We need an automatic belt tensioner for the air-conditioning drive on the five-cylinder petrol engine: a sprung arm that swings about one bolt and presses a smooth pulley on the back of the belt. Garages should fit it with that bolt and swap it whole. Plan on 100,000 a year. We have the usual car-supplier base: machining, forging, plating, casting, stamping, welding, moulding, extrusion, powder metal, wire forming and catalogue parts.

It sits on a flat bracket face with an M10 x 1.5 hole; get the bolt at least 25 mm in, with the pulley already on the unit. A 4.2 mm notch in the bracket sets its angle. The belt is 17.8 mm wide, centred 83.5 mm in front of that face, and wraps 60° of a 65 mm pulley. The next belt passes on the side away from the pulley, its rear edge 47 mm in front of the face and 20 mm from the pivot axis. Stay within 85 mm of that axis and under 800 g. Expect splash, -40 to 120 °C, 12,000 rev/min at the pulley and belt loads on it up to 500 N.

Mean belt tension should be 220 to 300 N in mid swing, and within 25% of the mid-swing value over the middle 40°. Give it at least 45° of swing. Friction should take 15 to 40% of the spring's torque, so that flutter dies. Keep the pulley within 0.5° of square. The fitter pulls it back with a 300 mm spanner and no more than 100 N, and it has to survive 45 N m about the pivot at either end. He then locks it fully back with a 5 mm pin in the bracket's boss. That hole is 29.9 mm from the pivot axis, open toward the pivot, with its mouth 28 mm in front of the face.

The designer's answer:

## From belt tension to torque

With 60° of wrap, the force on the pulley is 2 × tension × sin 30°, which equals the tension. I aim for about 250 N in mid swing. The 500 N belt load sets the pivot and bearing, and the 45 N m at the ends sets the stops.

## How short the arm can be

The mounting bolt has to pass the fitted pulley. Its head has a radius of 8 mm and the pulley 32.5 mm, so the axes must be more than 40.5 mm apart. I take 41 mm, which leaves 0.5 mm. Mid-swing torque is then 250 N × 0.041 m = 10.3 N m.

## A spring between the next belt and the locking pin

The spring stands round the pivot in a cup that is part of the arm. The next belt limits the cup's length: its shoulder is at 46 mm and the spring's seat inside at 43 mm. The locking pin limits its width. The pin's inner edge is 27.4 mm from the axis, and the cup beside the boss reaches 26.9 mm.

That leaves room for 6.25 turns of 5 mm wire at 36.6 mm mean diameter. The rate is E·d⁴/(64·D·n) = 206,000 × 625/(64 × 36.6 × 6.25) = 8,800 N mm/rad, or 0.154 N m a degree. Wound 42° at assembly, it gives 6.4 N m at the slack end, 10.3 in the middle and 14.1 fully back.

| Choice | Taken | Alternative | Why it loses |
|---|---|---|---|
| Arm length | 41 mm | 52 mm, about the most that 85 mm allows | Needs 13 N m in mid swing and 16.9 fully back: 1,370 MPa in the wire, against about 1,270 allowed |
| Spring wire | 5 mm | 4.5 mm, 7 turns | Softer, but 12.5 N m fully back gives 1,400 MPa |
| Damping | Shoe driven by the spring | Constant-friction washer | Only 2.1 to 2.6 N m stays within 15 to 40% at both ends; wear would soon leave that window |
| Pivot | Two bushes | One bush 15 mm long | 0.12 mm of play tilts the pulley 0.46°, leaving almost nothing for flex |

## Damping that follows the spring

The spring's rear end pushes a shoe against a key on the base, 60° away. In mid swing the spring's end gives 10.3/0.0183 = 563 N and the key about 597 N. Half of each acts outward, so the shoe presses its band into the cup's bore with 580 N. On 39 × 6.1 mm that is 2.4 MPa. Friction rises and falls with spring torque.

The band is moulded in PA6 with PTFE, a grade held to a friction of 0.15 at most on the aluminium bore. At 0.15, band and bushes should take 27 to 37%. Dry plain PA6 is nearer 0.3, where the band alone would take 580 × 0.3 × 0.0242 = 4.2 N m, or 41%.

## Keeping an overhung pulley square

The belt runs 34 mm in front of the front bush's middle. The bushes' middles are 27 mm apart, so a 500 N belt load puts 500 × 61/27 = 1,130 N on the front one: 3.8 MPa on 20 × 15 mm. Their flanges run between the spindle's flange and a front plate, with 0.2 mm of end play, and so hold the belt's plane both ways.

The pulley runs on a sealed 6203 bearing. With a rating of 9.5 kN, 500 N and 12,000 rev/min give (9,500/500)³ million turns, about 9,500 hours. It is a C3 bearing because the moulded hub shrinks onto its outer ring. A dished shield reaches 0.8 mm over the hub's front end to throw off splash.

## One bolt through everything

The M10 × 95 bolt clamps washer, front plate, spindle and base as one column, and the arm stays free. At 35 N m it pulls about 35/(0.17 × 0.01) = 21 kN. That is 152 MPa on the spindle's 138 mm² front shoulder and 66 MPa on the aluminium foot's 318 mm². The spindle's spigot stops 0.8 mm short of the bracket, so its flange does the clamping. Friction under the base carries the spring's 14.1 N m: even at the inner edge of its seat, 10.5 mm out, a friction of 0.15 holds 21,000 × 0.15 × 0.0105 = 33 N m. For the 45 N m at the stops this isn't shown; how far out the base grips has to be worked out before release. A 4 mm tab in the 4.2 mm notch only sets the angle.

## Stops and the fitter's spanner

A lug on the cup travels between two stops on the base. They stand outside the cup, where the lever is long: 45 N m at 32.3 mm is 1.4 kN, or 82 MPa on a face of 7.4 × 2.3 mm. Each stop runs out into the rim as a buttress and has a 2.8 mm root radius.

The spanner goes on the pulley bolt and turns it in its tightening sense. Tightened to 50 N m, the bolt stays put while the spring is wound, which puts at most 19.3 × 300/259 = 22 N m on it. If the fitter leans on the stop with 45 N m about the pivot and the spanner pointing back over it, the bolt sees 45 × 300/259 = 52 N m and may tighten slightly.

## Pieces and processes

| Piece | Material | Process | What it asks of the shape |
|---|---|---|---|
| Arm | aluminium A380 | die cast without slides, fits milled | walls along the pivot, draft, 0.5 mm of stock |
| Base | aluminium A380 | die cast, engine face, foot and bore turned | deck cored from behind, drafted keys |
| Spindle | C10C steel | cold formed, ground, nickel plated | a thin collar that can be flared |
| Torsion spring | spring steel, chrome-silicon wire | coiled, stress relieved, peened, zinc flake | plain ends, index 7.3 |
| Damper shoe | sintered steel | pressed, sintered, zinc flake | one pressing direction, two heights |
| Friction band | PA6 with PTFE | moulded onto the shoe | grooves to key into |
| Front plate | S235 steel | blanked, pierced, countersunk, zinc plated | one thickness |
| Bolt washer | C45 steel | blanked, hardened and tempered, zinc flake | plain ring |
| Pulley | PA6-GF30 | moulded round the bearing | ribs thinner than rim and web |
| Dust shield | DC01 steel | blanked, drawn, pierced, zinc plated | rounded bends, open walls |

Bought: two flanged bushes 20 × 23 × 16.5, the bearing, and both class 10.9 bolts.

## Order of assembly

1. Press the spindle into the base. Lay the banded shoe over its peg, then add the spring.
2. Press the bushes into the arm. Lower the arm, wind it past the slack stop and let the lug drop between the stops.
3. Add the front plate and flare the spindle's collar into it.
4. Lay on the bolt washer. It is 33 mm across, so it cannot come straight down the axis once the pulley is on.
5. Fit the pulley on its bearing, the shield and the pulley bolt, then slip in the mounting bolt.

## Check against the brief

The model still has a slack stop that may chip if the arm is let go, and a spring wound 2° too far; the changes called for below are not in it yet.

- Mean tension in mid swing: met, 251 N (220 to 300 asked) with the load square to the arm. Friction moves it between about 185 N following and 345 N lifting, an estimate for a band at 0.15.
- Within 25% over 40°: **missed**. 20° × 0.154 = 3.1 N m, or 30%. The belt's layout must level the rest; whether it can must be asked of the buyer, whose answer isn't in yet.
- Friction 15 to 40%: to be tested. At 0.15 the band takes 580 × 0.15 × 0.0242 = 2.1 N m, or 20%, and with the bushes 27 to 37%. The friction torque must be measured before release, as 37% is an estimate and close to 40%.
- Swing: met, 50° against 45°.
- Pulley within 0.5°: bush play gives 0.05° as drawn and 0.16° at 0.12 mm of play. Flex under load and the bearing's own play are to be tested.
- Spanner force: to be tested. With the band at 0.15, 19.3 N m needs 64 N, or 75 N with the spanner pointing back over the pivot. Plain PA6 at twice the friction would bring that to about 95 N, close to the limit of 100 N.
- 45 N m at the ends: the faces' 82 MPa is within A380's yield of about 160 MPa; the base's grip is still to be worked out, and bending at the stops' roots is to be tested.
- Bolt at least 25 mm in: met, 31.5 mm.
- Within 85 mm: met, 73.5 mm. Under 800 g: met, about 700 g.
- Belt's place: met, the pulley is centred 83.5 mm from the bracket, and its 22 mm leave 2.1 mm on each side of the belt.
- Next belt: met, 1.5 mm behind its edge, where the shoulder is milled, and 3.5 mm beside the front plate.
- Locking pin: fits a 5.3 mm eye and carries 14.1/0.0299 = 470 N. The unit cannot be pinned off the engine.
- Temperature, splash and 12,000 rev/min: to be tested.

Other weak spots:
- Fully back, the wire's inner side reaches 1,280 MPa, just over the 1,270 allowed. This happens only during fitting, but stays open: the spring must be wound 2° less at assembly, for 1,250 MPa and still 243 N in mid swing. The model doesn't have that yet.
- An arm let go from there brings about 6.5 J to the stop, far more than it takes unharmed. The base may slip on the bracket first; if it grips, the stop may chip, and the unit must be replaced. A spanner can slip, and a flying chip or an arm freed of its stop can hurt the fitter, so before release the slack stop must be made to catch the arm with nothing breaking, proved by letting the arm go with the base kept from slipping. This is **missed**. At the 1.4 kN that 45 N m puts on it, a stop would have to give at least 6.5/1,400 = 4.6 mm, or 8° of swing, and only 5° are to spare. How strong the stop can be made, how far it gives and where a buffer finds room have to be worked out together.
- The short arm also changes its angle to the belt quickly as it swings. Its effect on tension has to be worked out from the belt's layout.

design.py (build123d, millimetres) builds the pieces and their assembly, and ends with product, the parts list, where each made piece names the folder of its shop programs. Its other words: bodies: what moves as one, the first standing still; joins: how the copies of a body hold; joints: a tree, each at 0 in the pose drawn; stops: copies that meet at the end of a range; springs: their two ends; order: each copy with the way it comes from, and how far; show: about six seconds of the product at work; stands: false if it is held, hung or bolted down; mounted: what a wall, door or bench holds; set: formed after fitting; hosted: borne by the machine named in part_of; part_of: the larger machine; yearly: how many are made in a year; spec: the ratings, loads, sizes and flows of such a product; tolerances: datums, sizes and fits that matter, by piece.

FILE: design.py
"""Automatic belt tensioner. Pieces are drawn along z from the engine's face, the arm along x; angles run anticlockwise from the arm."""
import math
from functools import cache

from build123d import *


# Layout
REACH = 41  # pivot to pulley axis; the mounting bolt's head passes the pulley on its way in
TRAVEL = 50  # degrees from stop to stop
DRAFT, EDGE = 1.5, 0.8  # cast walls, and the radius of their edges
STOCK, LEAD = 0.5, 0.5  # stock on cast faces that are cut; chamfer on fits

# Pulley and ball bearing 6203
PULLEY_D, PULLEY_W, PULLEY_Z = 65, 22, 72.5  # for a 5PK belt (ISO 9981, 17.8 wide); the whole track lies in front of the mounting bolt's head
RIM_T, WEB_T, RIBS, RIB_BLEND = 1.5, 1.8, 32, 0.8
RIB_T = 1  # thick enough to fill
FACE_DRAFT = 0.55  # from the middle of the belt's face to both edges: a crown of 0.1
PULLEY_HUB_D, RETAIN = 45, 1.5  # hub, and its lips over the outer ring
HUB_SHORT = 1  # the hub is as wide as the rim, but for so much in front, where it runs inside the shield's skirt
BEARING = "ball bearing 6203-2RS C3"  # sealed and greased for life; C3, as the hub shrinks onto its outer ring
BEARING_BORE, BEARING_D, BEARING_W = 17, 40, 12
BEARING_Z = PULLEY_Z + (PULLEY_W - BEARING_W) / 2

# Dust shield
SHIELD_D, SHIELD_T, SHIELD_H, SKIRT_H = 47.5, 0.8, 6.4, 3.2
SHIELD_FLOOR_D, SHIELD_MOUTH_D = 29, 38
SHIELD_Z = BEARING_Z + BEARING_W

# Bolts, M10 x 1.5. The mounting bolt is tightened to 35 N m.
# The pulley bolt gets 50 N m: a spanner on it winds the arm back with 19 N m, and may lean on the stop with 45 N m
BOLT_D, BOLT_PITCH, BOLT_HOLE = 10, 1.5, 10.5
MOUNT_L, MOUNT_HEAD_D, MOUNT_HEAD_H, SPLINE_D = 95, 16, 8.5, 10
HEX_L, HEX_AF, HEX_H, FLANGE_D, FLANGE_T = 30, 15, 9.2, 22.3, 1.5

# Arm: cup and neck
CUP_Z, CUP_R, CUP_DRAFT = 4, 26.4, 1.25
SHOULDER_Z, NECK_R, NECK_Z, NECK_BLEND = 46, 15.3, 57, 3
PANEL_AT, PANEL_Z, PANEL_R = 146.5, 15, 24.2  # sunk panel: its middle, its rear step, its radius at the shoulder
PANEL_FLARE, PANEL_APEX, PANEL_DRAFT = 58, 5.5, 7  # its flanks: half angle, where they would meet, draft
STRIP_AT, STRIP_W = 153.5, 3  # low strip along the panel's floor
PIP_AT, PIP_D = (4.7, 19.2), 4  # small round pad beside the neck
TRACK_W, TRACK = 10, ((21, 100), (23.5, 171), (23, 271))  # milled clearance for the neighbouring belt: radius and angle of its start, middle and end
DRUM_D, DRUM_Z, FLOOR_Z, CUP_WALL = 48.4, 14, 43, 2.3  # inside of the cup
HUB_R, HUB_Z = 14.5, 15
LUG_FROM, LUG_SPAN, LUG_Z = 315, 15, 0.8  # stop lug: a rib from the beam down past the rim, for 45 N m from a spanner
LUG_R0, LUG_R, STOP_DRAFT = 26.4, 36, 0.8
LUG_BLEND, LUG_CORNER = 1.5, 2.2  # the rib's roots on the cup; the corners of its end, which clear the stops' roots
THICK_R, THICK = 28, (282, 362)  # the cup's wall is thicker where damper and lug load it

# Arm: beam, eye and post
ROOT_R, BOSS_R, WALL_T = 26, 12.5, 4  # the flanks touch these circles round pivot and post
ARM_Z = PULLEY_Z - 1.5  # front of the beam
SLOPE_AT, SLOPE_R, SLOPE = (REACH, 7.5), 23.4, 54  # the front falls away as a cone
PARTING_Z, PARTING_R = ARM_Z - 2.5, 21.4  # the die parts on a smaller cone behind it
BACK = ((16, 30), (35, 59.5))  # foot and head of the sloping back
WEB, BEAM_RIB_T = 6, 5.5  # floor of the beam's pockets, and the rib between them
EYE_AT, EYE_R, EYE_D, EYE_HOLE = 69.5, 29.9, 11.6, 5.3  # for a 5 mm locking pin, which goes on into a boss of the engine's bracket 2 mm behind the eye
GUSSET_TOE = (23, 17)
POST_D, POST_Z = BEARING_BORE - 0.01, SHIELD_Z - 0.5  # seat of the 6203
SEAT_D = 24  # shoulder under the inner ring
THREAD_Z = POST_Z - 6  # the thread begins below a counterbore, so that the bolt stretches further and pulls less on the thin post
GATE_W = 12  # flat at the beam's tip, where the gate is trimmed
RECESS_D, RECESS_H = 15.5, 6.5  # behind the post

# Base
BASE_R, BASE_T = 26, 2.6
TAB_AT, TAB_W, TAB_R = 107, 4, 30.3  # sets the base's angle in the engine's bracket
WIDE_R, WIDE_FROM, NOTCH = 26.8, 42, (140.5, 211.5)  # the rim is wider on both sides of the tab, as far as its notch
EAR_Z, EAR_SPAN = 3.1, 52  # the two stops run out into the rim as buttresses
EAR_TIP, EAR_ROOT = 17, 2.8  # degrees for which a stop keeps its full height; the radius at the root of its face
SILL_R = 25.6  # between the stops the rim passes inside the lug and covers the cup's mouth
DECK_R, DECK_Z = DRUM_D / 2 - 0.4, 5.5  # labyrinth: the deck reaches into the cup's mouth all round
LIP_R, LIP_Z = 21.8, 10.3  # and goes on as a lip beside the damper
RELIEF_D, RELIEF_H = 21, 0.4  # the base grips the engine on a ring outside this
CELLS, CELL_R, CELL_SPAN, CELL_H = 6, (15, 21), 44, 2.3  # the deck is cored out from behind
FOOT_R, FOOT_Z, FOOT_BORE = 13.5, 10.8, 17

# Pivot: two flanged composite bushes 20 x 23 x 16.5 (ISO 3547) on a steel spindle; their flanges run between its flange and the front plate
BUSH_BORE, BUSH_D, BUSH_L, BUSH_FLANGE_D, BUSH_OVER = 20, 23, 16.5, 30, 0.05  # oversize for a seat of H7
BUSH_T, END_PLAY = (BUSH_D - BUSH_BORE) / 2, 0.2
SPINDLE_D = 19.96  # 20 f7 once it is plated
SPIGOT_D, SPIGOT_Z = FOOT_BORE + 0.08, 0.8  # knurled, and short of the engine's face, so that the spindle's flange clamps the base
THRUST_Z = HUB_Z - BUSH_T - END_PLAY  # front of the spindle's flange
COLLAR_D, FLARE = 14, 0.8  # the collar is flared into the plate's countersink and coined flush
PLATE_D, PLATE_T, PLATE_HOLE, WASHER_T = 33, 3, COLLAR_D + 0.1, 2
PLATE_Z = NECK_Z + BUSH_T
WASHER_Z = PLATE_Z + PLATE_T
BLANK_Z = WASHER_Z + 0.1  # the collar's end before it is flared

# Spring: 0.154 N m a degree, so 6.4 N m on the free stop, 10.3 at mid travel (250 N on the pulley) and 14.1 on the far stop (1150 MPa)
WIRE, COIL_R, TURNS, PRELOAD = 5, 18.3, 6.25, 42  # preload in degrees
SEAT_W, KEY_W = 6, 7  # pads under the end coils, and the abutments
BACKING_R, BACKING_SPAN = COIL_R + WIRE / 2 + 0.1, 76  # each end coil is backed a quarter turn from its end, in the base by a wall of this span
PITCH = (FLOOR_Z - DECK_Z - WIRE) / TURNS

# Damper: the spring's rear end pushes the shoe against the base's key, and so out into the drum, with about 580 N (2.4 MPa) at mid travel.
# Band (friction 0.15) and bushes together take 37% of the torque as the belt lifts the arm, and 27% as the arm follows
SHOE_AT, SHOE_SPAN = 265, 60  # the shoe pushes the way the belt does; its span from key to spring
WING_R, WING_SPAN, BAND_SPAN = 21.5, 100, 108  # its wall runs on past both, and the band wraps the wall's ends
SHOE_FOOT_H, SHOE_H, BAND_T = 4, 7, 1.2  # the band is about level with the spring's end
BAND_LEAD, DRUM_LEAD = 0.6, 0.4  # lead-ins
TOOTH_W, TOOTH_PITCH = 1.5, 12  # teeth that key the band to the shoe
PEG_D, PEG_PLAY = 2.5, 0.75  # a peg keeps the shoe within the lead-ins until the cup is on, and off the drum if the band wears
SPRING_FROM = SHOE_AT + SHOE_SPAN / 2 + 0.3
SPRING_TO = SPRING_FROM + 360 * TURNS

UP = (Align.CENTER, Align.CENTER, Align.MIN)


def tan(degrees):
    return math.tan(math.radians(degrees))


def polar(r, degrees):
    return r * math.cos(math.radians(degrees)), r * math.sin(math.radians(degrees))


def turned(*corners):
    """A body of revolution about z, from corners (r, z) or (r, z, radius)."""
    with BuildPart() as body:
        with BuildSketch(Plane.XZ) as section:
            Polygon(*[c[:2] for c in corners], align=None)
            for c in corners:
                if len(c) > 2:
                    fillet(section.vertices().sort_by_distance((*c[:2], 0))[0], c[2])
        revolve(axis=Axis.Z)
    return body.part


def sector(r0, r1, start, end):
    """A part of a ring, between two angles."""
    with BuildSketch() as ring:
        Polygon((0, 0), *[polar(2 * r1, start + (end - start) * k / 4) for k in range(5)], align=None)
        Circle(r1, mode=Mode.INTERSECT)
        Circle(r0, mode=Mode.SUBTRACT)
    return ring.sketch


def drafted(plan, z, height, angle):
    """A plan at z, drawn out by height (up or down), and narrowing by the draft angle (widening, if negative)."""
    with BuildPart() as body:
        extrude(plan.moved(Pos(0, 0, z)), abs(height), dir=(0, 0, height))
        draft(body.faces() - body.faces().filter_by(Plane.XY), Plane.XY.offset(z), angle if height > 0 else -angle)
    return body.part


def pad(angle, r0, r1, width, z, height, lean=3):
    """A drafted radial rib that grows from z by height; one flank lies on the radius at angle."""
    with BuildSketch() as plan:
        with Locations(((r0 + r1) / 2, width / 2)):
            Rectangle(r1 - r0, abs(width))
    return Rot(0, 0, angle) * drafted(plan.sketch, z, height, lean)


def brow(builder, side=1):
    """The edges on the beam's side of the pivot where front faces (or rear ones, side -1) meet walls."""
    ends = [f for f in builder.faces() if side * f.normal_at().Z > 0.3]
    walls = [e for f in builder.faces() if abs(f.normal_at().Z) < 0.1 for e in f.edges()]
    return [e for f in ends for e in f.edges() if e in walls and e.center().X > 0]


def cup_r(z):
    return CUP_R + (z - CUP_Z) * tan(CUP_DRAFT)


def mound(top, radius):
    """What lies behind a flat at top that falls away as the beam's front does."""
    foot = 20
    return Pos(*SLOPE_AT) * turned((0, foot), (radius + (top - foot) / tan(SLOPE), foot), (radius, top, 3), (0, top))


def behind_parting():
    """What lies behind the parting of the arm's die: the shoulder, and the slope of the beam."""
    land = cup_r(SHOULDER_Z) + 1.5
    return turned((0, 0), (land + 8, 0), (land + 8, SHOULDER_Z - 12), (land, SHOULDER_Z), (0, SHOULDER_Z)) + mound(PARTING_Z, PARTING_R)


def panel_wedge(grow=0):
    """The flanks of the sunk panel, which open toward the front."""
    apex, far = PANEL_APEX - grow, 60
    half = (far - apex) * tan(PANEL_FLARE)
    with BuildSketch() as plan:
        Polygon((apex, 0), (far, -half), (far, half), align=None)
    return Rot(0, 0, PANEL_AT) * drafted(plan.sketch, SHOULDER_Z + 1, -SHOULDER_Z, PANEL_DRAFT)


def panel():
    """The room that the sunk panel leaves; a low strip runs along its floor."""
    top, root = SHOULDER_Z + 1, PANEL_R + (SHOULDER_Z - PANEL_Z) * tan(1)
    with BuildPart() as room:
        add(turned((PANEL_R, top), (root, PANEL_Z + 2, 2), (cup_r(PANEL_Z) + 0.3, PANEL_Z), (75, PANEL_Z), (75, top)))
        add(panel_wedge(), mode=Mode.INTERSECT)
        fillet([e for e in room.edges() if e.length > 20 and PANEL_Z + 5 < e.center().Z < SHOULDER_Z and math.hypot(e.center().X, e.center().Y) < CUP_R], 1.2)
        add(pad(STRIP_AT, PANEL_R - 2, root + 0.1, STRIP_W, PANEL_Z + 1, top - PANEL_Z, 1), mode=Mode.SUBTRACT)
    return room.part


def beam_plan(inset, start):
    """The beam's outline, from x = start to the post."""
    normal = math.degrees(math.acos((ROOT_R - BOSS_R) / REACH))
    x, y = polar(BOSS_R - inset, normal)
    root = y + (REACH + x - start) / tan(normal)
    with BuildSketch() as plan:
        with BuildLine():
            Polyline((REACH + x, y), (start, root), (start, -root), (REACH + x, -y))
            ThreePointArc((REACH + x, -y), (REACH + BOSS_R - inset, 0), (REACH + x, y))
        make_face()
    return plan.sketch


def behind_back(lift=0):
    """What lies behind the beam's sloping back, or behind the floor of its pockets."""
    (x0, z0), (x1, z1) = BACK
    shift = lift / 2
    with BuildPart() as room:
        with BuildSketch(Plane.XZ) as side:
            Polygon((-50, 0), (70, 0), (70, z1 + lift), (x1 - shift, z1 + lift), (x0 - shift, z0 + lift), (-50, z0 + lift), align=None)
            fillet(side.vertices().filter_by(lambda v: 0 < v.X < 50), 3)
        extrude(amount=50, both=True)
    return room.part


def eye_hole():
    z = BACK[0][1]
    return Pos(*polar(EYE_R, EYE_AT)) * turned((0, z), (EYE_HOLE / 2, z), (EYE_HOLE / 2 + 35 * tan(1.2), z + 35), (0, z + 35))


def pocket():
    """The hollow between the beam's flanks, open toward the neck."""
    with BuildSketch() as plan:
        add(beam_plan(WALL_T, -8))
        with Locations((REACH, 0)):
            Circle(SEAT_D / 2 + 0.45, mode=Mode.SUBTRACT)
        fillet(plan.vertices().filter_by(lambda v: v.X > 0), 1.8)
    return drafted(plan.sketch, ARM_Z + 1, -ARM_Z + 24, DRAFT)


def beam_body():
    """Beam, eye and gusset behind the parting."""
    eye = polar(EYE_R, EYE_AT)
    r = EYE_D / 2 + (ARM_Z - SHOULDER_Z) * tan(CUP_DRAFT)
    way = Vector(GUSSET_TOE) - eye
    tangent = math.degrees(math.atan2(way.Y, way.X) + math.acos(r / way.length))
    with BuildSketch() as plan:
        add(beam_plan(0, 12))
        Circle(cup_r(ARM_Z) - 0.2)
        with Locations((REACH, 0)):
            Rectangle(2 * BOSS_R + 0.4, GATE_W)
        with Locations(eye):
            Circle(r)
        Polygon((0, 0), GUSSET_TOE, Vector(eye) + polar(r, tangent), eye, align=None)
        fillet(plan.vertices().sort_by_distance((*polar(EYE_R - 2, EYE_AT + 13), 0))[0], 3)
    with BuildPart() as body:
        add(drafted(plan.sketch, ARM_Z, BACK[0][1] + 0.1 - ARM_Z, CUP_DRAFT))
        fillet(body.edges().group_by(Axis.Z)[0].filter_by(lambda e: e.center().Y > 20), EDGE)
        add(behind_back(), mode=Mode.SUBTRACT)
    return body.part


def beam_front():
    """The flanks and the eye in front of the parting."""
    with BuildSketch() as plan:
        add(beam_plan(0.25, -2))
        with Locations(polar(EYE_R, EYE_AT)):
            Circle(EYE_D / 2)
        for side, radius in ((-1, 3), (1, 1)):
            fillet(plan.vertices().sort_by_distance((*polar(ROOT_R + 1, EYE_AT + 10 * side), 0))[0], radius)
    with BuildPart() as front:
        add(drafted(plan.sketch, 24, ARM_Z - 20, 1))
        add(mound(ARM_Z, SLOPE_R), mode=Mode.INTERSECT)
        fillet(brow(front), EDGE)
        for hollow in (eye_hole(), pocket()):
            add(hollow, mode=Mode.SUBTRACT)
            fillet(brow(front), EDGE)
    return front.part


def spring_room():
    """The room in the cup: narrower behind the panel, with the spring's seat and abutment on its floor."""
    deep, rise = FLOOR_Z - DRUM_Z, tan(DRAFT + 0.1)
    mouth, hub = DRUM_D / 2 - 0.25, HUB_R + (FLOOR_Z - HUB_Z) * tan(1)
    bore, inner = mouth - (DRUM_Z - CUP_Z) * tan(3), PANEL_R - CUP_WALL
    with BuildPart() as room:
        add(turned((0, CUP_Z), (DRUM_D / 2 + DRUM_LEAD, CUP_Z), (mouth, CUP_Z + 2 * DRUM_LEAD), (bore, DRUM_Z), (bore - deep * rise, FLOOR_Z, 1),
                   (hub, FLOOR_Z, 1), (HUB_R, HUB_Z - STOCK), (0, HUB_Z - STOCK)))
        add(turned((inner + deep * rise, DRUM_Z), (30, DRUM_Z), (30, FLOOR_Z + 1), (inner - rise, FLOOR_Z + 1)) & panel_wedge(CUP_WALL), mode=Mode.SUBTRACT)
        for back in (90, 180, 270):
            add(pad(SPRING_TO - back, HUB_R - 1, 25, -SEAT_W, FLOOR_Z, -PITCH * back / 360), mode=Mode.SUBTRACT)
        add(pad(SPRING_TO - 90, BACKING_R, 25, -SEAT_W, FLOOR_Z, -WIRE - 1), mode=Mode.SUBTRACT)
        add(pad(SPRING_TO - 0.15, HUB_R - 1, 25, KEY_W, FLOOR_Z, 0.5 - WIRE), mode=Mode.SUBTRACT)
    return room.part


def pivot_core():
    """The pivot's bore as cast, narrowest where the pins of the two halves meet."""
    r, waist = BUSH_D / 2 - 0.3, (HUB_Z + NECK_Z) / 2
    return turned((0, HUB_Z - STOCK), (r, HUB_Z - STOCK), (r - 0.75, waist), (r, NECK_Z + STOCK), (0, NECK_Z + STOCK))


def beam_hollow():
    """The pocket down to its floor, which is the shoulder and, further out, the web along the back."""
    with BuildPart() as hollow:
        add(pocket())
        split(bisect_by=Plane.XY.offset(SHOULDER_Z))
        add(behind_back(WEB), mode=Mode.SUBTRACT)
        fillet(brow(hollow, -1), EDGE)
    return hollow.part


def beam_rib():
    """The middle rib, from the neck up to the post, clear of the front plate."""
    clear = PLATE_D / 2 + 1.5
    with BuildPart() as rib:
        with BuildSketch(Plane.XZ):
            Polygon((NECK_R - 2, SHOULDER_Z), (BACK[1][0] - 10, SHOULDER_Z), (REACH - 9, BACK[1][1] + 2), (REACH - 9, ARM_Z - 1.5),
                    (clear + 7, ARM_Z - 1.5), (clear, NECK_Z - 1.5), (NECK_R - 2, NECK_Z - 1.5), align=None)
        extrude(amount=BEAM_RIB_T / 2, both=True)
        draft(rib.faces().filter_by(Plane.XZ), Plane.XY.offset(SHOULDER_Z), DRAFT)
    return rib.part


def stop_lug():
    """The cup's thick wall with the rib on it, and the rib's end, which reaches past the rim."""
    flanks = LUG_FROM, LUG_FROM + LUG_SPAN
    rib = sector(LUG_R0, LUG_R, *flanks)
    with BuildSketch() as wall:
        add([rib, sector(LUG_R0, THICK_R, *THICK)])
        fillet([wall.vertices().sort_by_distance((*polar(THICK_R, flank), 0))[0] for flank in flanks], LUG_BLEND)
    with BuildSketch() as end:
        add(rib)
        fillet(end.vertices().sort_by_distance((0, 0, 0))[:2], LUG_CORNER)
    return drafted(wall.sketch, CUP_Z, PARTING_Z, -STOP_DRAFT) + drafted(end.sketch, CUP_Z, LUG_Z - CUP_Z, STOP_DRAFT)


@cache
def arm_casting():
    back, post = BACK[1][1], POST_D / 2 + 0.3
    root = NECK_R + (NECK_Z - SHOULDER_Z) * tan(DRAFT)
    with BuildPart() as arm:
        add(turned((0, CUP_Z), (CUP_R, CUP_Z), (cup_r(ARM_Z), ARM_Z), (0, ARM_Z)))
        add(beam_body())
        add(stop_lug())
        add(behind_parting(), mode=Mode.INTERSECT)
        for hollow in (eye_hole(), beam_hollow(), panel()):
            add(hollow, mode=Mode.SUBTRACT)
        add(beam_front() - Pos(0, 0, -0.3) * behind_parting())
        add(turned((0, FLOOR_Z), (root + 5, FLOOR_Z), (root + 5, SHOULDER_Z), (root, SHOULDER_Z, NECK_BLEND), (NECK_R, NECK_Z + STOCK), (0, NECK_Z + STOCK)))
        add(beam_rib())
        add(Pos(*PIP_AT) * turned((0, FLOOR_Z), (PIP_D / 2 + 0.2, FLOOR_Z), (PIP_D / 2, SHOULDER_Z + 1), (0, SHOULDER_Z + 1)))
        add(spring_room(), mode=Mode.SUBTRACT)
        add(pivot_core(), mode=Mode.SUBTRACT)
        with Locations((REACH, 0)):
            add(turned((0, PARTING_Z - 1), (SEAT_D / 2 + 0.25, PARTING_Z - 1), (SEAT_D / 2, BEARING_Z + STOCK), (post + 0.3, BEARING_Z + STOCK), (post, POST_Z), (0, POST_Z)))
            add(turned((0, back - 4), (RECESS_D / 2, back - 4), (RECESS_D / 2 - 0.7, back + RECESS_H, 1), (3.9, back + RECESS_H), (3.3, BEARING_Z), (3.9, POST_Z), (0, POST_Z)), mode=Mode.SUBTRACT)
    return arm.part


def make_arm():
    r = BUSH_D / 2
    with BuildPart() as arm:
        add(arm_casting())
        # belt clearance
        with BuildSketch(Plane.XY.offset(SHOULDER_Z - STOCK)):
            SlotArc(Edge.make_three_point_arc(*[polar(*p) for p in TRACK]), TRACK_W)
        extrude(amount=6, mode=Mode.SUBTRACT)
        # bore for the bushes with both its end faces, chamfered for the bend of their flanges; the damper's drum
        add(turned((0, HUB_Z - 1), (HUB_R + 1, HUB_Z - 1), (HUB_R + 1, HUB_Z), (r + BUSH_T, HUB_Z), (r, HUB_Z + BUSH_T),
                   (r, NECK_Z - BUSH_T), (r + BUSH_T, NECK_Z), (NECK_R + 1, NECK_Z), (NECK_R + 1, NECK_Z + 1), (0, NECK_Z + 1)), mode=Mode.SUBTRACT)
        add(turned((HUB_R + 2, 0), (DRUM_D / 2, 0), (DRUM_D / 2, DRUM_Z), (HUB_R + 2, DRUM_Z)), mode=Mode.SUBTRACT)
        # seat of the bearing, counterbore and M10 thread
        with Locations((REACH, 0)):
            add(turned((POST_D / 2, BEARING_Z), (15, BEARING_Z), (15, POST_Z + 1), (0, POST_Z + 1), (0, BACK[1][1]), (BOLT_D / 2, BACK[1][1]), (BOLT_D / 2, THREAD_Z - 0.1),
                       (BOLT_HOLE / 2, THREAD_Z), (BOLT_HOLE / 2, POST_Z), (POST_D / 2 - LEAD, POST_Z), (POST_D / 2, POST_Z - LEAD)), mode=Mode.SUBTRACT)
    return arm.part

def stops_plan(far, free):
    """The sill inside the lug, and a stop at each of the two angles, whose back runs out into the rim."""
    with BuildSketch() as plan:
        add(sector(FOOT_R, SILL_R, NOTCH[1] + 1, free + EAR_SPAN))
        for face, way in ((far, -1), (free, 1)):
            corners = [(0, 0), polar(LUG_R, face), polar(LUG_R, face + EAR_TIP * way), polar(SILL_R, face + EAR_SPAN * way)]
            Polygon(*corners[::way], align=None)
            fillet(plan.vertices().sort_by_distance((*polar(SILL_R, face), 0))[0], EAR_ROOT)
    return plan.sketch

def base_casting():
    """Rim, tab and stops, the deck with its lip, the spindle's foot, the spring's seat, and key and peg for the shoe."""
    far, free, top = LUG_FROM - TRAVEL, LUG_FROM + LUG_SPAN, FOOT_Z + STOCK
    with BuildSketch() as plan:
        Circle(BASE_R)
        add(sector(FOOT_R, WIDE_R, WIDE_FROM, NOTCH[0]))
        for gap in (NOTCH, (far - 2, free + 2)):
            add(sector(DECK_R - 1, 40, *gap), mode=Mode.SUBTRACT)
        with Locations(Rot(0, 0, TAB_AT) * Pos(TAB_R - 5, 0)):
            Rectangle(10, TAB_W)
        fillet(plan.vertices().sort_by_distance((*polar(TAB_R, TAB_AT), 0))[:4], 0.6)
    with BuildSketch() as cell:
        add(sector(*CELL_R, 0, CELL_SPAN))
        fillet(cell.vertices(), 1.5)
    with BuildPart() as base:
        add(drafted(plan.sketch, -STOCK, BASE_T + STOCK, DRAFT))
        fillet(base.edges().group_by(Axis.Z)[-1].filter_by(lambda e: e.center().Y > 20), 0.4)
        add(drafted(stops_plan(far, free), -STOCK, EAR_Z + STOCK, STOP_DRAFT))
        add(turned((0, -STOCK), (DECK_R + 0.2, -STOCK), (DECK_R, DECK_Z), (FOOT_R + 0.3, DECK_Z, EDGE), (FOOT_R, top), (0, top)))
        lip = turned((LIP_R - 1, DECK_Z - 1), (DECK_R - 1, DECK_Z - 1), (DECK_R, DECK_Z), (DECK_R - 0.15, LIP_Z), (LIP_R + 0.2, LIP_Z), (LIP_R, DECK_Z, EDGE), (LIP_R - 1, DECK_Z))
        add(lip & drafted(sector(FOOT_R, BASE_R, SHOE_AT + BAND_SPAN / 2 + 3, SHOE_AT - BAND_SPAN / 2 + 357), 0, LIP_Z + 1, 2))
        add(drafted(sector(BACKING_R, LIP_R + 1, *[SPRING_FROM + 90 + side * BACKING_SPAN / 2 for side in (-1, 1)]), DECK_Z - 1, LIP_Z - DECK_Z + 1, DRAFT))
        for ahead in (55, 115, 180):
            add(pad(SPRING_FROM + ahead, FOOT_R - 1, LIP_R + 1, SEAT_W, DECK_Z, PITCH * ahead / 360))
        add(pad(SHOE_AT - SHOE_SPAN / 2, FOOT_R - 1, WING_R - 1.5, -KEY_W, DECK_Z, PITCH * 250 / 360, 1))
        with Locations(polar(COIL_R, SHOE_AT)):
            add(turned((0, DECK_Z), (PEG_D / 2, DECK_Z), (PEG_D / 2 - 0.15, DECK_Z + 3, 0.5), (0, DECK_Z + 3)))
        with PolarLocations(0, CELLS):
            add(drafted(cell.sketch, -STOCK, CELL_H + STOCK, 6), mode=Mode.SUBTRACT)
        pin = FOOT_BORE / 2 - 0.3
        add(turned((0, -STOCK), (RELIEF_D / 2 + 0.3, -STOCK), (RELIEF_D / 2, RELIEF_H, 0.5), (pin, RELIEF_H), (pin - 0.3, top / 2), (pin, top), (0, top)), mode=Mode.SUBTRACT)
    return base.part


def make_base():
    r = FOOT_BORE / 2
    with BuildPart() as base:
        add(base_casting())
        # the engine's face, the foot's face, and the bore for the spindle
        split(bisect_by=Plane.XY)
        split(bisect_by=Plane.XY.offset(FOOT_Z), keep=Keep.BOTTOM)
        add(turned((0, 0), (r, 0), (r, FOOT_Z - LEAD), (r + LEAD, FOOT_Z), (0, FOOT_Z)), mode=Mode.SUBTRACT)
    return base.part


def make_spindle(staked=True):
    """A steel tube: spigot, flange, journal, and the collar that is flared over the front plate."""
    bore, spigot, journal, collar, root = BOLT_HOLE / 2, SPIGOT_D / 2, SPINDLE_D / 2, COLLAR_D / 2, WASHER_Z - FLARE
    end = [(collar, root), (collar + FLARE, WASHER_Z), (bore + FLARE, WASHER_Z), (bore, root)] if staked else [(collar, BLANK_Z), (bore, BLANK_Z)]
    return turned((bore, SPIGOT_Z), (spigot - 0.4, SPIGOT_Z), (spigot, SPIGOT_Z + 1), (spigot, FOOT_Z, 0.4), (FOOT_R, FOOT_Z), (FOOT_R, THRUST_Z),
                  (journal, THRUST_Z, 0.6), (journal, PLATE_Z - 1), (journal - 0.3, PLATE_Z), (collar, PLATE_Z), *end)


def make_spring():
    path = Helix(PITCH, PITCH * TURNS, COIL_R)
    with BuildPart() as spring:
        with BuildSketch(Plane(path @ 0, z_dir=path % 0)):
            Circle(WIRE / 2)
        sweep(path=path, is_frenet=True)
    return spring.part


def make_damper_shoe():
    outer = DRUM_D / 2 - BAND_T
    with BuildPart() as shoe:
        extrude(sector(FOOT_R + 1, outer, -SHOE_SPAN / 2, SHOE_SPAN / 2), SHOE_FOOT_H)
        extrude(sector(WING_R, outer, -WING_SPAN / 2, WING_SPAN / 2), SHOE_H)
        with BuildSketch():
            with GridLocations(0, TOOTH_PITCH, 1, 2):
                Rectangle(2 * outer, TOOTH_W)
            add(sector(WING_R, DRUM_D / 2, -SHOE_SPAN / 2, SHOE_SPAN / 2), mode=Mode.INTERSECT)
            with Locations((COIL_R, 0)):
                Circle(PEG_D / 2 + PEG_PLAY)
        extrude(amount=SHOE_H, mode=Mode.SUBTRACT)
    return shoe.part


def make_friction_band():
    """Moulded onto the shoe: into its two grooves and round the ends of its wall."""
    r = DRUM_D / 2
    with BuildPart() as band:
        add(turned((WING_R, 0), (r, 0), (r, SHOE_H - 1.5 * BAND_LEAD), (r - BAND_LEAD, SHOE_H), (WING_R, SHOE_H)))
        extrude(sector(FOOT_R, r + 1, -BAND_SPAN / 2, BAND_SPAN / 2), SHOE_H, mode=Mode.INTERSECT)
        add(make_damper_shoe(), mode=Mode.SUBTRACT)
    return band.part


def make_front_plate():
    r, sink = PLATE_HOLE / 2, COLLAR_D / 2 + FLARE
    return turned((r, 0), (PLATE_D / 2, 0, 0.4), (PLATE_D / 2, PLATE_T, 0.4), (sink, PLATE_T), (r, PLATE_T - sink + r))


def make_bolt_washer():
    return turned((BOLT_HOLE / 2, 0), (PLATE_D / 2, 0, 0.4), (PLATE_D / 2, WASHER_T, 0.4), (BOLT_HOLE / 2, WASHER_T))


def make_pulley():
    """Drawn about its middle plane; hub and lips close round the bearing's outer ring, and pockets from both sides leave the ribs and the web."""
    half, rim, hub, ring, lip = PULLEY_W / 2, PULLEY_D / 2, PULLEY_HUB_D / 2, BEARING_D / 2, BEARING_W / 2 + RETAIN
    crest = [(rim - half * tan(FACE_DRAFT), half, 0.4), (rim - RIM_T + 0.1, half), (rim - 6, half - 1.3, 10), (hub - 0.2, lip - 1.2)]
    seat = [(ring + 0.2, lip, 0.5), (ring - RETAIN, lip), (ring - RETAIN, BEARING_W / 2), (ring, BEARING_W / 2)]
    front, rear = [[*crest, (hub - 0.5, end), (ring + 0.3, end), *seat] for end in (half - HUB_SHORT, half)]
    with BuildSketch() as plan:
        add(sector(hub, rim - RIM_T, 0, 360 / RIBS))
        with Locations(Rot(0, 0, 0), Rot(0, 0, 360 / RIBS)):
            Rectangle(PULLEY_D, RIB_T, mode=Mode.SUBTRACT)
        fillet(plan.vertices(), RIB_BLEND)
    with BuildPart() as pockets:
        add(drafted(plan.sketch, half, WEB_T / 2 - half, 0.6))
        fillet(pockets.edges().group_by(Axis.Z)[0], 0.5)
        mirror(about=Plane.XY)
    with BuildPart() as pulley:
        add(turned((rim, 0), *front, *[(r, -z, *radius) for r, z, *radius in reversed(rear)]))
        with PolarLocations(0, RIBS):
            add(pockets.part, mode=Mode.SUBTRACT)
    return pulley.part


def shield_line():
    """Corners (r, z, radius) of the middle of the shield's sheet."""
    z0, z1, skirt = SHIELD_T / 2, SHIELD_H - SHIELD_T / 2, (SHIELD_D - SHIELD_T) / 2
    return [(BOLT_HOLE / 2, z0), (SHIELD_FLOOR_D / 2 + 0.5, z0, 1.4), (SHIELD_MOUTH_D / 2 + 0.1, z1, 1.4), (skirt, z1, 1.4), (skirt, SHIELD_H - SKIRT_H)]


def make_dust_shield():
    corners = shield_line()
    with BuildPart() as shield:
        with BuildSketch(Plane.XZ):
            with BuildLine():
                FilletPolyline([c[:2] for c in corners], radius=[c[2] for c in corners[1:-1]])
            trace(line_width=SHIELD_T)
        revolve(axis=Axis.Z)
    return shield.part


def make_inner_ring():
    return turned((BEARING_BORE / 2, 0, 0.6), (12.2, 0), (12.2, BEARING_W), (BEARING_BORE / 2, BEARING_W, 0.6))


def make_outer_ring():
    """With its two seals, which lie below the ring's faces."""
    return turned((12.45, 0.4), (17, 0.4), (17, 0), (BEARING_D / 2, 0), (BEARING_D / 2, BEARING_W), (17, BEARING_W), (17, BEARING_W - 0.4), (12.45, BEARING_W - 0.4))


def make_pivot_bush():
    """The flange seats on z = 0."""
    r0, r1, end = BUSH_BORE / 2, (BUSH_D + BUSH_OVER) / 2, BUSH_T - BUSH_L
    return turned((r0, end), (r1 - 0.25, end), (r1, end + 0.6), (r1, 0), (BUSH_FLANGE_D / 2, 0), (BUSH_FLANGE_D / 2, BUSH_T), (r0, BUSH_T, 1.35))


def make_mounting_bolt():
    """Cheese head with a triple-square socket, size 10."""
    r, head, top = BOLT_D / 2, MOUNT_HEAD_D / 2, MOUNT_HEAD_H
    with BuildPart() as bolt:
        add(turned((0, -MOUNT_L), (r - 1.8, -MOUNT_L), (r, 2.5 - MOUNT_L), (r, 0), (head, 0, 0.4), (head, top, 1), (SPLINE_D / 2 + 0.2, top), (SPLINE_D / 2 - 1.2, top - 0.8), (0, top - 0.8)))
        with BuildSketch(Plane.XY.offset(top)):
            for turn in (0, 30, 60):
                RegularPolygon(SPLINE_D / 2, 4, rotation=turn)
        extrude(amount=-5.5, mode=Mode.SUBTRACT)
    return bolt.part


def make_pulley_bolt():
    """DIN 6921, with an indented head."""
    r, flat = BOLT_D / 2, HEX_AF / 2
    with BuildPart() as bolt:
        with BuildSketch():
            RegularPolygon(flat, 6, major_radius=False)
        extrude(amount=HEX_H)
        add(turned((0, 0), (flat + 2, 0), (flat + 2, HEX_H - 2), (flat - 0.2, HEX_H), (flat - 1.1, HEX_H), (flat - 2, HEX_H - 0.8, 1), (0, HEX_H - 0.8)), mode=Mode.INTERSECT)
        add(turned((0, -HEX_L), (r - 1, -HEX_L), (r, 1 - HEX_L), (r, 0), (FLANGE_D / 2, 0), (FLANGE_D / 2, FLANGE_T, 0.5), (flat - 0.5, FLANGE_T + 0.5), (0, FLANGE_T + 0.5)))
    return bolt.part


HEIGHT = LUG_R


def place(z, x=0, turn=0):
    """On the pivot's axis, or x out along the arm, z in front of the engine's face."""
    return Location((x, -z, HEIGHT), (90, 0, turn))


def point(z, r=0, angle=0):
    x, y = polar(r, angle)
    return [x, -z, HEIGHT + y]


if __name__ == "__main__":
    bush = make_pivot_bush()
    assembly = Compound(children=[
        place(0) * make_base(),  # Base-1
        place(0) * make_spindle(),  # Spindle-1
        place(DECK_Z, turn=SHOE_AT) * make_damper_shoe(),  # Damper shoe-1
        place(DECK_Z, turn=SHOE_AT) * make_friction_band(),  # Friction band-1
        place(DECK_Z + WIRE / 2, turn=SPRING_FROM) * make_spring(),  # Torsion spring-1
        place(0) * make_arm(),  # Arm-1
        place(HUB_Z) * Rot(180, 0, 0) * bush,  # Pivot bush-1
        place(NECK_Z) * bush,  # Pivot bush-2
        place(PLATE_Z) * make_front_plate(),  # Front plate-1
        place(WASHER_Z) * make_bolt_washer(),  # Bolt washer-1
        place(WASHER_Z + WASHER_T) * make_mounting_bolt(),  # Mounting bolt-1
        place(BEARING_Z, REACH) * make_inner_ring(),  # Inner ring-1
        place(BEARING_Z, REACH) * make_outer_ring(),  # Outer ring-1
        place(PULLEY_Z + PULLEY_W / 2, REACH, -4) * make_pulley(),  # Pulley-1
        place(SHIELD_Z, REACH) * make_dust_shield(),  # Dust shield-1
        place(SHIELD_Z + SHIELD_T, REACH, 49.5) * make_pulley_bolt(),  # Pulley bolt-1
    ])

FRONT, REAR = [0, -1, 0], [0, 1, 0]
product = {
    "name": "Automatic belt tensioner",
    "yearly": 100000,
    "part_of": "car engine",
    "stands": False,
    "mounted": ["Base-1", "Mounting bolt-1"],
    "pieces": {
        "Base": {"folder": "base", "material": "aluminium A380", "finish": "aluminium"},
        "Spindle": {"folder": "spindle", "material": "cold-heading steel C10C", "finish": "nickel", "set": True},
        "Arm": {"folder": "arm", "material": "aluminium A380", "finish": "#8a8c8e cast aluminium",
                "threads": [{"male": False, "d": BOLT_D, "pitch": BOLT_PITCH, "from": [REACH, 0, THREAD_Z], "to": [REACH, 0, BACK[1][1] + RECESS_H]}]},
        "Damper shoe": {"folder": "damper_shoe", "material": "sintered steel", "finish": "zinc steel"},
        "Friction band": {"folder": "friction_band", "material": "PA6 with PTFE", "finish": "cream plastic"},  # a grade with a friction of 0.15 at most on the drum
        "Torsion spring": {"folder": "torsion_spring", "material": "spring steel", "finish": "zinc steel"},  # chrome-silicon wire, EN 10270-2 VDSiCr
        "Front plate": {"folder": "front_plate", "material": "mild steel S235", "finish": "zinc steel"},
        "Bolt washer": {"folder": "bolt_washer", "material": "steel C45", "finish": "zinc steel"},
        "Pulley": {"folder": "pulley", "material": "PA6-GF30", "finish": "black plastic"},
        "Dust shield": {"folder": "dust_shield", "material": "steel DC01", "finish": "zinc steel"},
        "Pivot bush": {"bought": "flanged composite bush 20 x 23 x 16.5, flange 30", "material": "mild steel strip with sintered bronze and PTFE lining", "finish": "tin-plated steel", "grams": 15.8},
        "Inner ring": {"bought": BEARING, "material": "bearing steel 100Cr6", "finish": "steel", "grams": 22},
        "Outer ring": {"bought": BEARING, "material": "bearing steel 100Cr6", "finish": "steel", "grams": 43},
        "Mounting bolt": {"bought": "triple-square cheese head bolt M10 x 95, class 10.9, zinc flake", "material": "steel, class 10.9", "finish": "zinc steel", "grams": 68, "hosted": True,
                          "threads": [{"male": True, "d": BOLT_D, "pitch": BOLT_PITCH, "from": [0, 0, 38 - MOUNT_L], "to": [0, 0, -MOUNT_L]}]},
        "Pulley bolt": {"bought": "hex flange bolt M10 x 30, class 10.9, zinc flake, thread lock, DIN 6921", "material": "steel, class 10.9", "finish": "zinc steel", "grams": 33,
                        "threads": [{"male": True, "d": BOLT_D, "pitch": BOLT_PITCH, "from": [0, 0, -1], "to": [0, 0, -HEX_L]}]},
    },
    "bodies": {
        "frame": ["Base-1", "Spindle-1", "Damper shoe-1", "Friction band-1", "Torsion spring-1", "Front plate-1", "Bolt washer-1", "Mounting bolt-1"],  # the spring's front end turns with the arm
        "arm": ["Arm-1", "Pivot bush-1", "Pivot bush-2", "Inner ring-1", "Dust shield-1", "Pulley bolt-1"],
        "pulley": ["Pulley-1", "Outer ring-1"],
    },
    "joins": [["Pivot bush-1", "Arm-1", "press"], ["Pivot bush-2", "Arm-1", "press"], ["Spindle-1", "Base-1", "press"], ["Spindle-1", "Front plate-1", "stake"],
              ["Friction band-1", "Damper shoe-1", "overmould"], ["Pulley-1", "Outer ring-1", "overmould"]],
    "joints": [
        {"name": "swing", "type": "hinge", "on": "frame", "moves": "arm", "at": point(FLOOR_Z), "axis": REAR, "range": [0, TRAVEL]},
        {"name": "spin", "type": "hinge", "on": "arm", "moves": "pulley", "at": point(PULLEY_Z + PULLEY_W / 2, REACH), "axis": REAR},
    ],
    "stops": [{"joint": "swing", "at": at, "between": ["Arm-1", "Base-1"]} for at in (0, TRAVEL)],
    "springs": [{"copy": "Torsion spring-1", "from": ["frame", point(DECK_Z + WIRE / 2, COIL_R, SPRING_FROM)], "to": ["arm", point(FLOOR_Z - WIRE / 2, COIL_R, SPRING_TO)]}],
    "spec": {
        "use": "vehicle, engine bay", "celsius": [-40, 120], "rpm": 12000, "grams": 700,
        "mates": [["Mounting bolt-1", "M10"]],
        "loads": [{"on": "Pulley-1", "newtons": 500, "way": [0, 0, -1]}, {"joint": "swing", "newton_metres": 45}],
    },
    "tolerances": {
        "Arm": {"general": "ISO 2768-mK", "datums": [[NECK_R - 1, 0, NECK_Z], [0, BUSH_D / 2, FLOOR_Z]],
                "features": [{"at": [0, BUSH_D / 2, FLOOR_Z], "size": "H7", "ra": 1.6}, {"at": [REACH, POST_D / 2, BEARING_Z + 5], "size": "h7", "position": 0.1},
                             {"at": [0, DRUM_D / 2, DRUM_Z - 4], "size": "H9", "position": 0.1, "ra": 1.6}, {"at": [HUB_R - 0.5, 0, HUB_Z], "place": 0.05},
                             {"at": [THICK_R - 2, -3, CUP_Z], "place": 0.1}, {"at": [*polar(LUG_R - 3, LUG_FROM + LUG_SPAN / 2), LUG_Z], "place": 0.1}]},
        "Base": {"general": "ISO 2768-mK", "datums": [[FOOT_R, 0, 0], [FOOT_BORE / 2, 0, DECK_Z]],
                 "features": [{"at": [FOOT_BORE / 2, 0, DECK_Z], "size": "H8"}, {"at": [FOOT_R - 2, 0, FOOT_Z], "place": 0.05}, {"at": [SILL_R, 0, EAR_Z], "place": 0.1}]},
        "Spindle": {"general": "ISO 2768-mK", "datums": [[FOOT_R - 1, 0, THRUST_Z], [SPINDLE_D / 2, 0, FLOOR_Z]],
                    "features": [{"at": [SPINDLE_D / 2, 0, FLOOR_Z], "size": "js6", "ra": 0.4}, {"at": [COLLAR_D / 2 + 1, 0, PLATE_Z], "place": 0.03}, {"at": [FOOT_R - 1, 0, FOOT_Z], "place": 0.03}]},
    },
    "order": [
        {"put": ["Base-1"]},
        {"put": ["Spindle-1"], "from": FRONT, "travel": 15},
        {"group": "damper", "steps": [{"put": ["Damper shoe-1"]}, {"put": ["Friction band-1"], "from": FRONT, "travel": 15}]},  # moulded on, not pushed on
        {"put": ["@damper"], "from": FRONT, "travel": 65},
        {"put": ["Torsion spring-1"], "from": FRONT, "travel": 65},
        {"group": "bushed arm", "steps": [{"put": ["Arm-1"]}, {"put": ["Pivot bush-1"], "from": REAR, "travel": 35}, {"put": ["Pivot bush-2"], "from": FRONT, "travel": 50}]},
        {"put": ["@bushed arm"], "from": FRONT, "travel": 70},  # turned on the way to wind the spring, until the lug drops between its stops
        {"put": ["Front plate-1"], "from": FRONT, "travel": 35},  # then the spindle is staked over it
        {"group": "pulley unit", "steps": [{"put": ["Inner ring-1", "Outer ring-1"]}, {"put": ["Pulley-1"], "from": FRONT, "travel": 25}]},  # moulded round the bearing, not pushed on
        {"put": ["Bolt washer-1"], "from": FRONT, "travel": 35},
        {"put": ["@pulley unit"], "from": FRONT, "travel": 25},
        {"put": ["Dust shield-1"], "from": FRONT, "travel": 15},
        {"put": ["Pulley bolt-1"], "from": FRONT, "travel": 35},
        {"put": ["Mounting bolt-1"], "from": FRONT, "travel": 130},
    ],
    "show": [
        {"move": {"swing": TRAVEL}, "seconds": 1.5},
        {"move": {"swing": TRAVEL / 2}, "seconds": 0.8},
        {"move": {"spin": 720, "swing": TRAVEL / 2 + 5}, "seconds": 1.2, "steady": True},
        {"move": {"spin": 1440, "swing": TRAVEL / 2 - 5}, "seconds": 1.2, "steady": True},
        {"move": {"swing": 0}, "seconds": 1.3},
    ],
}
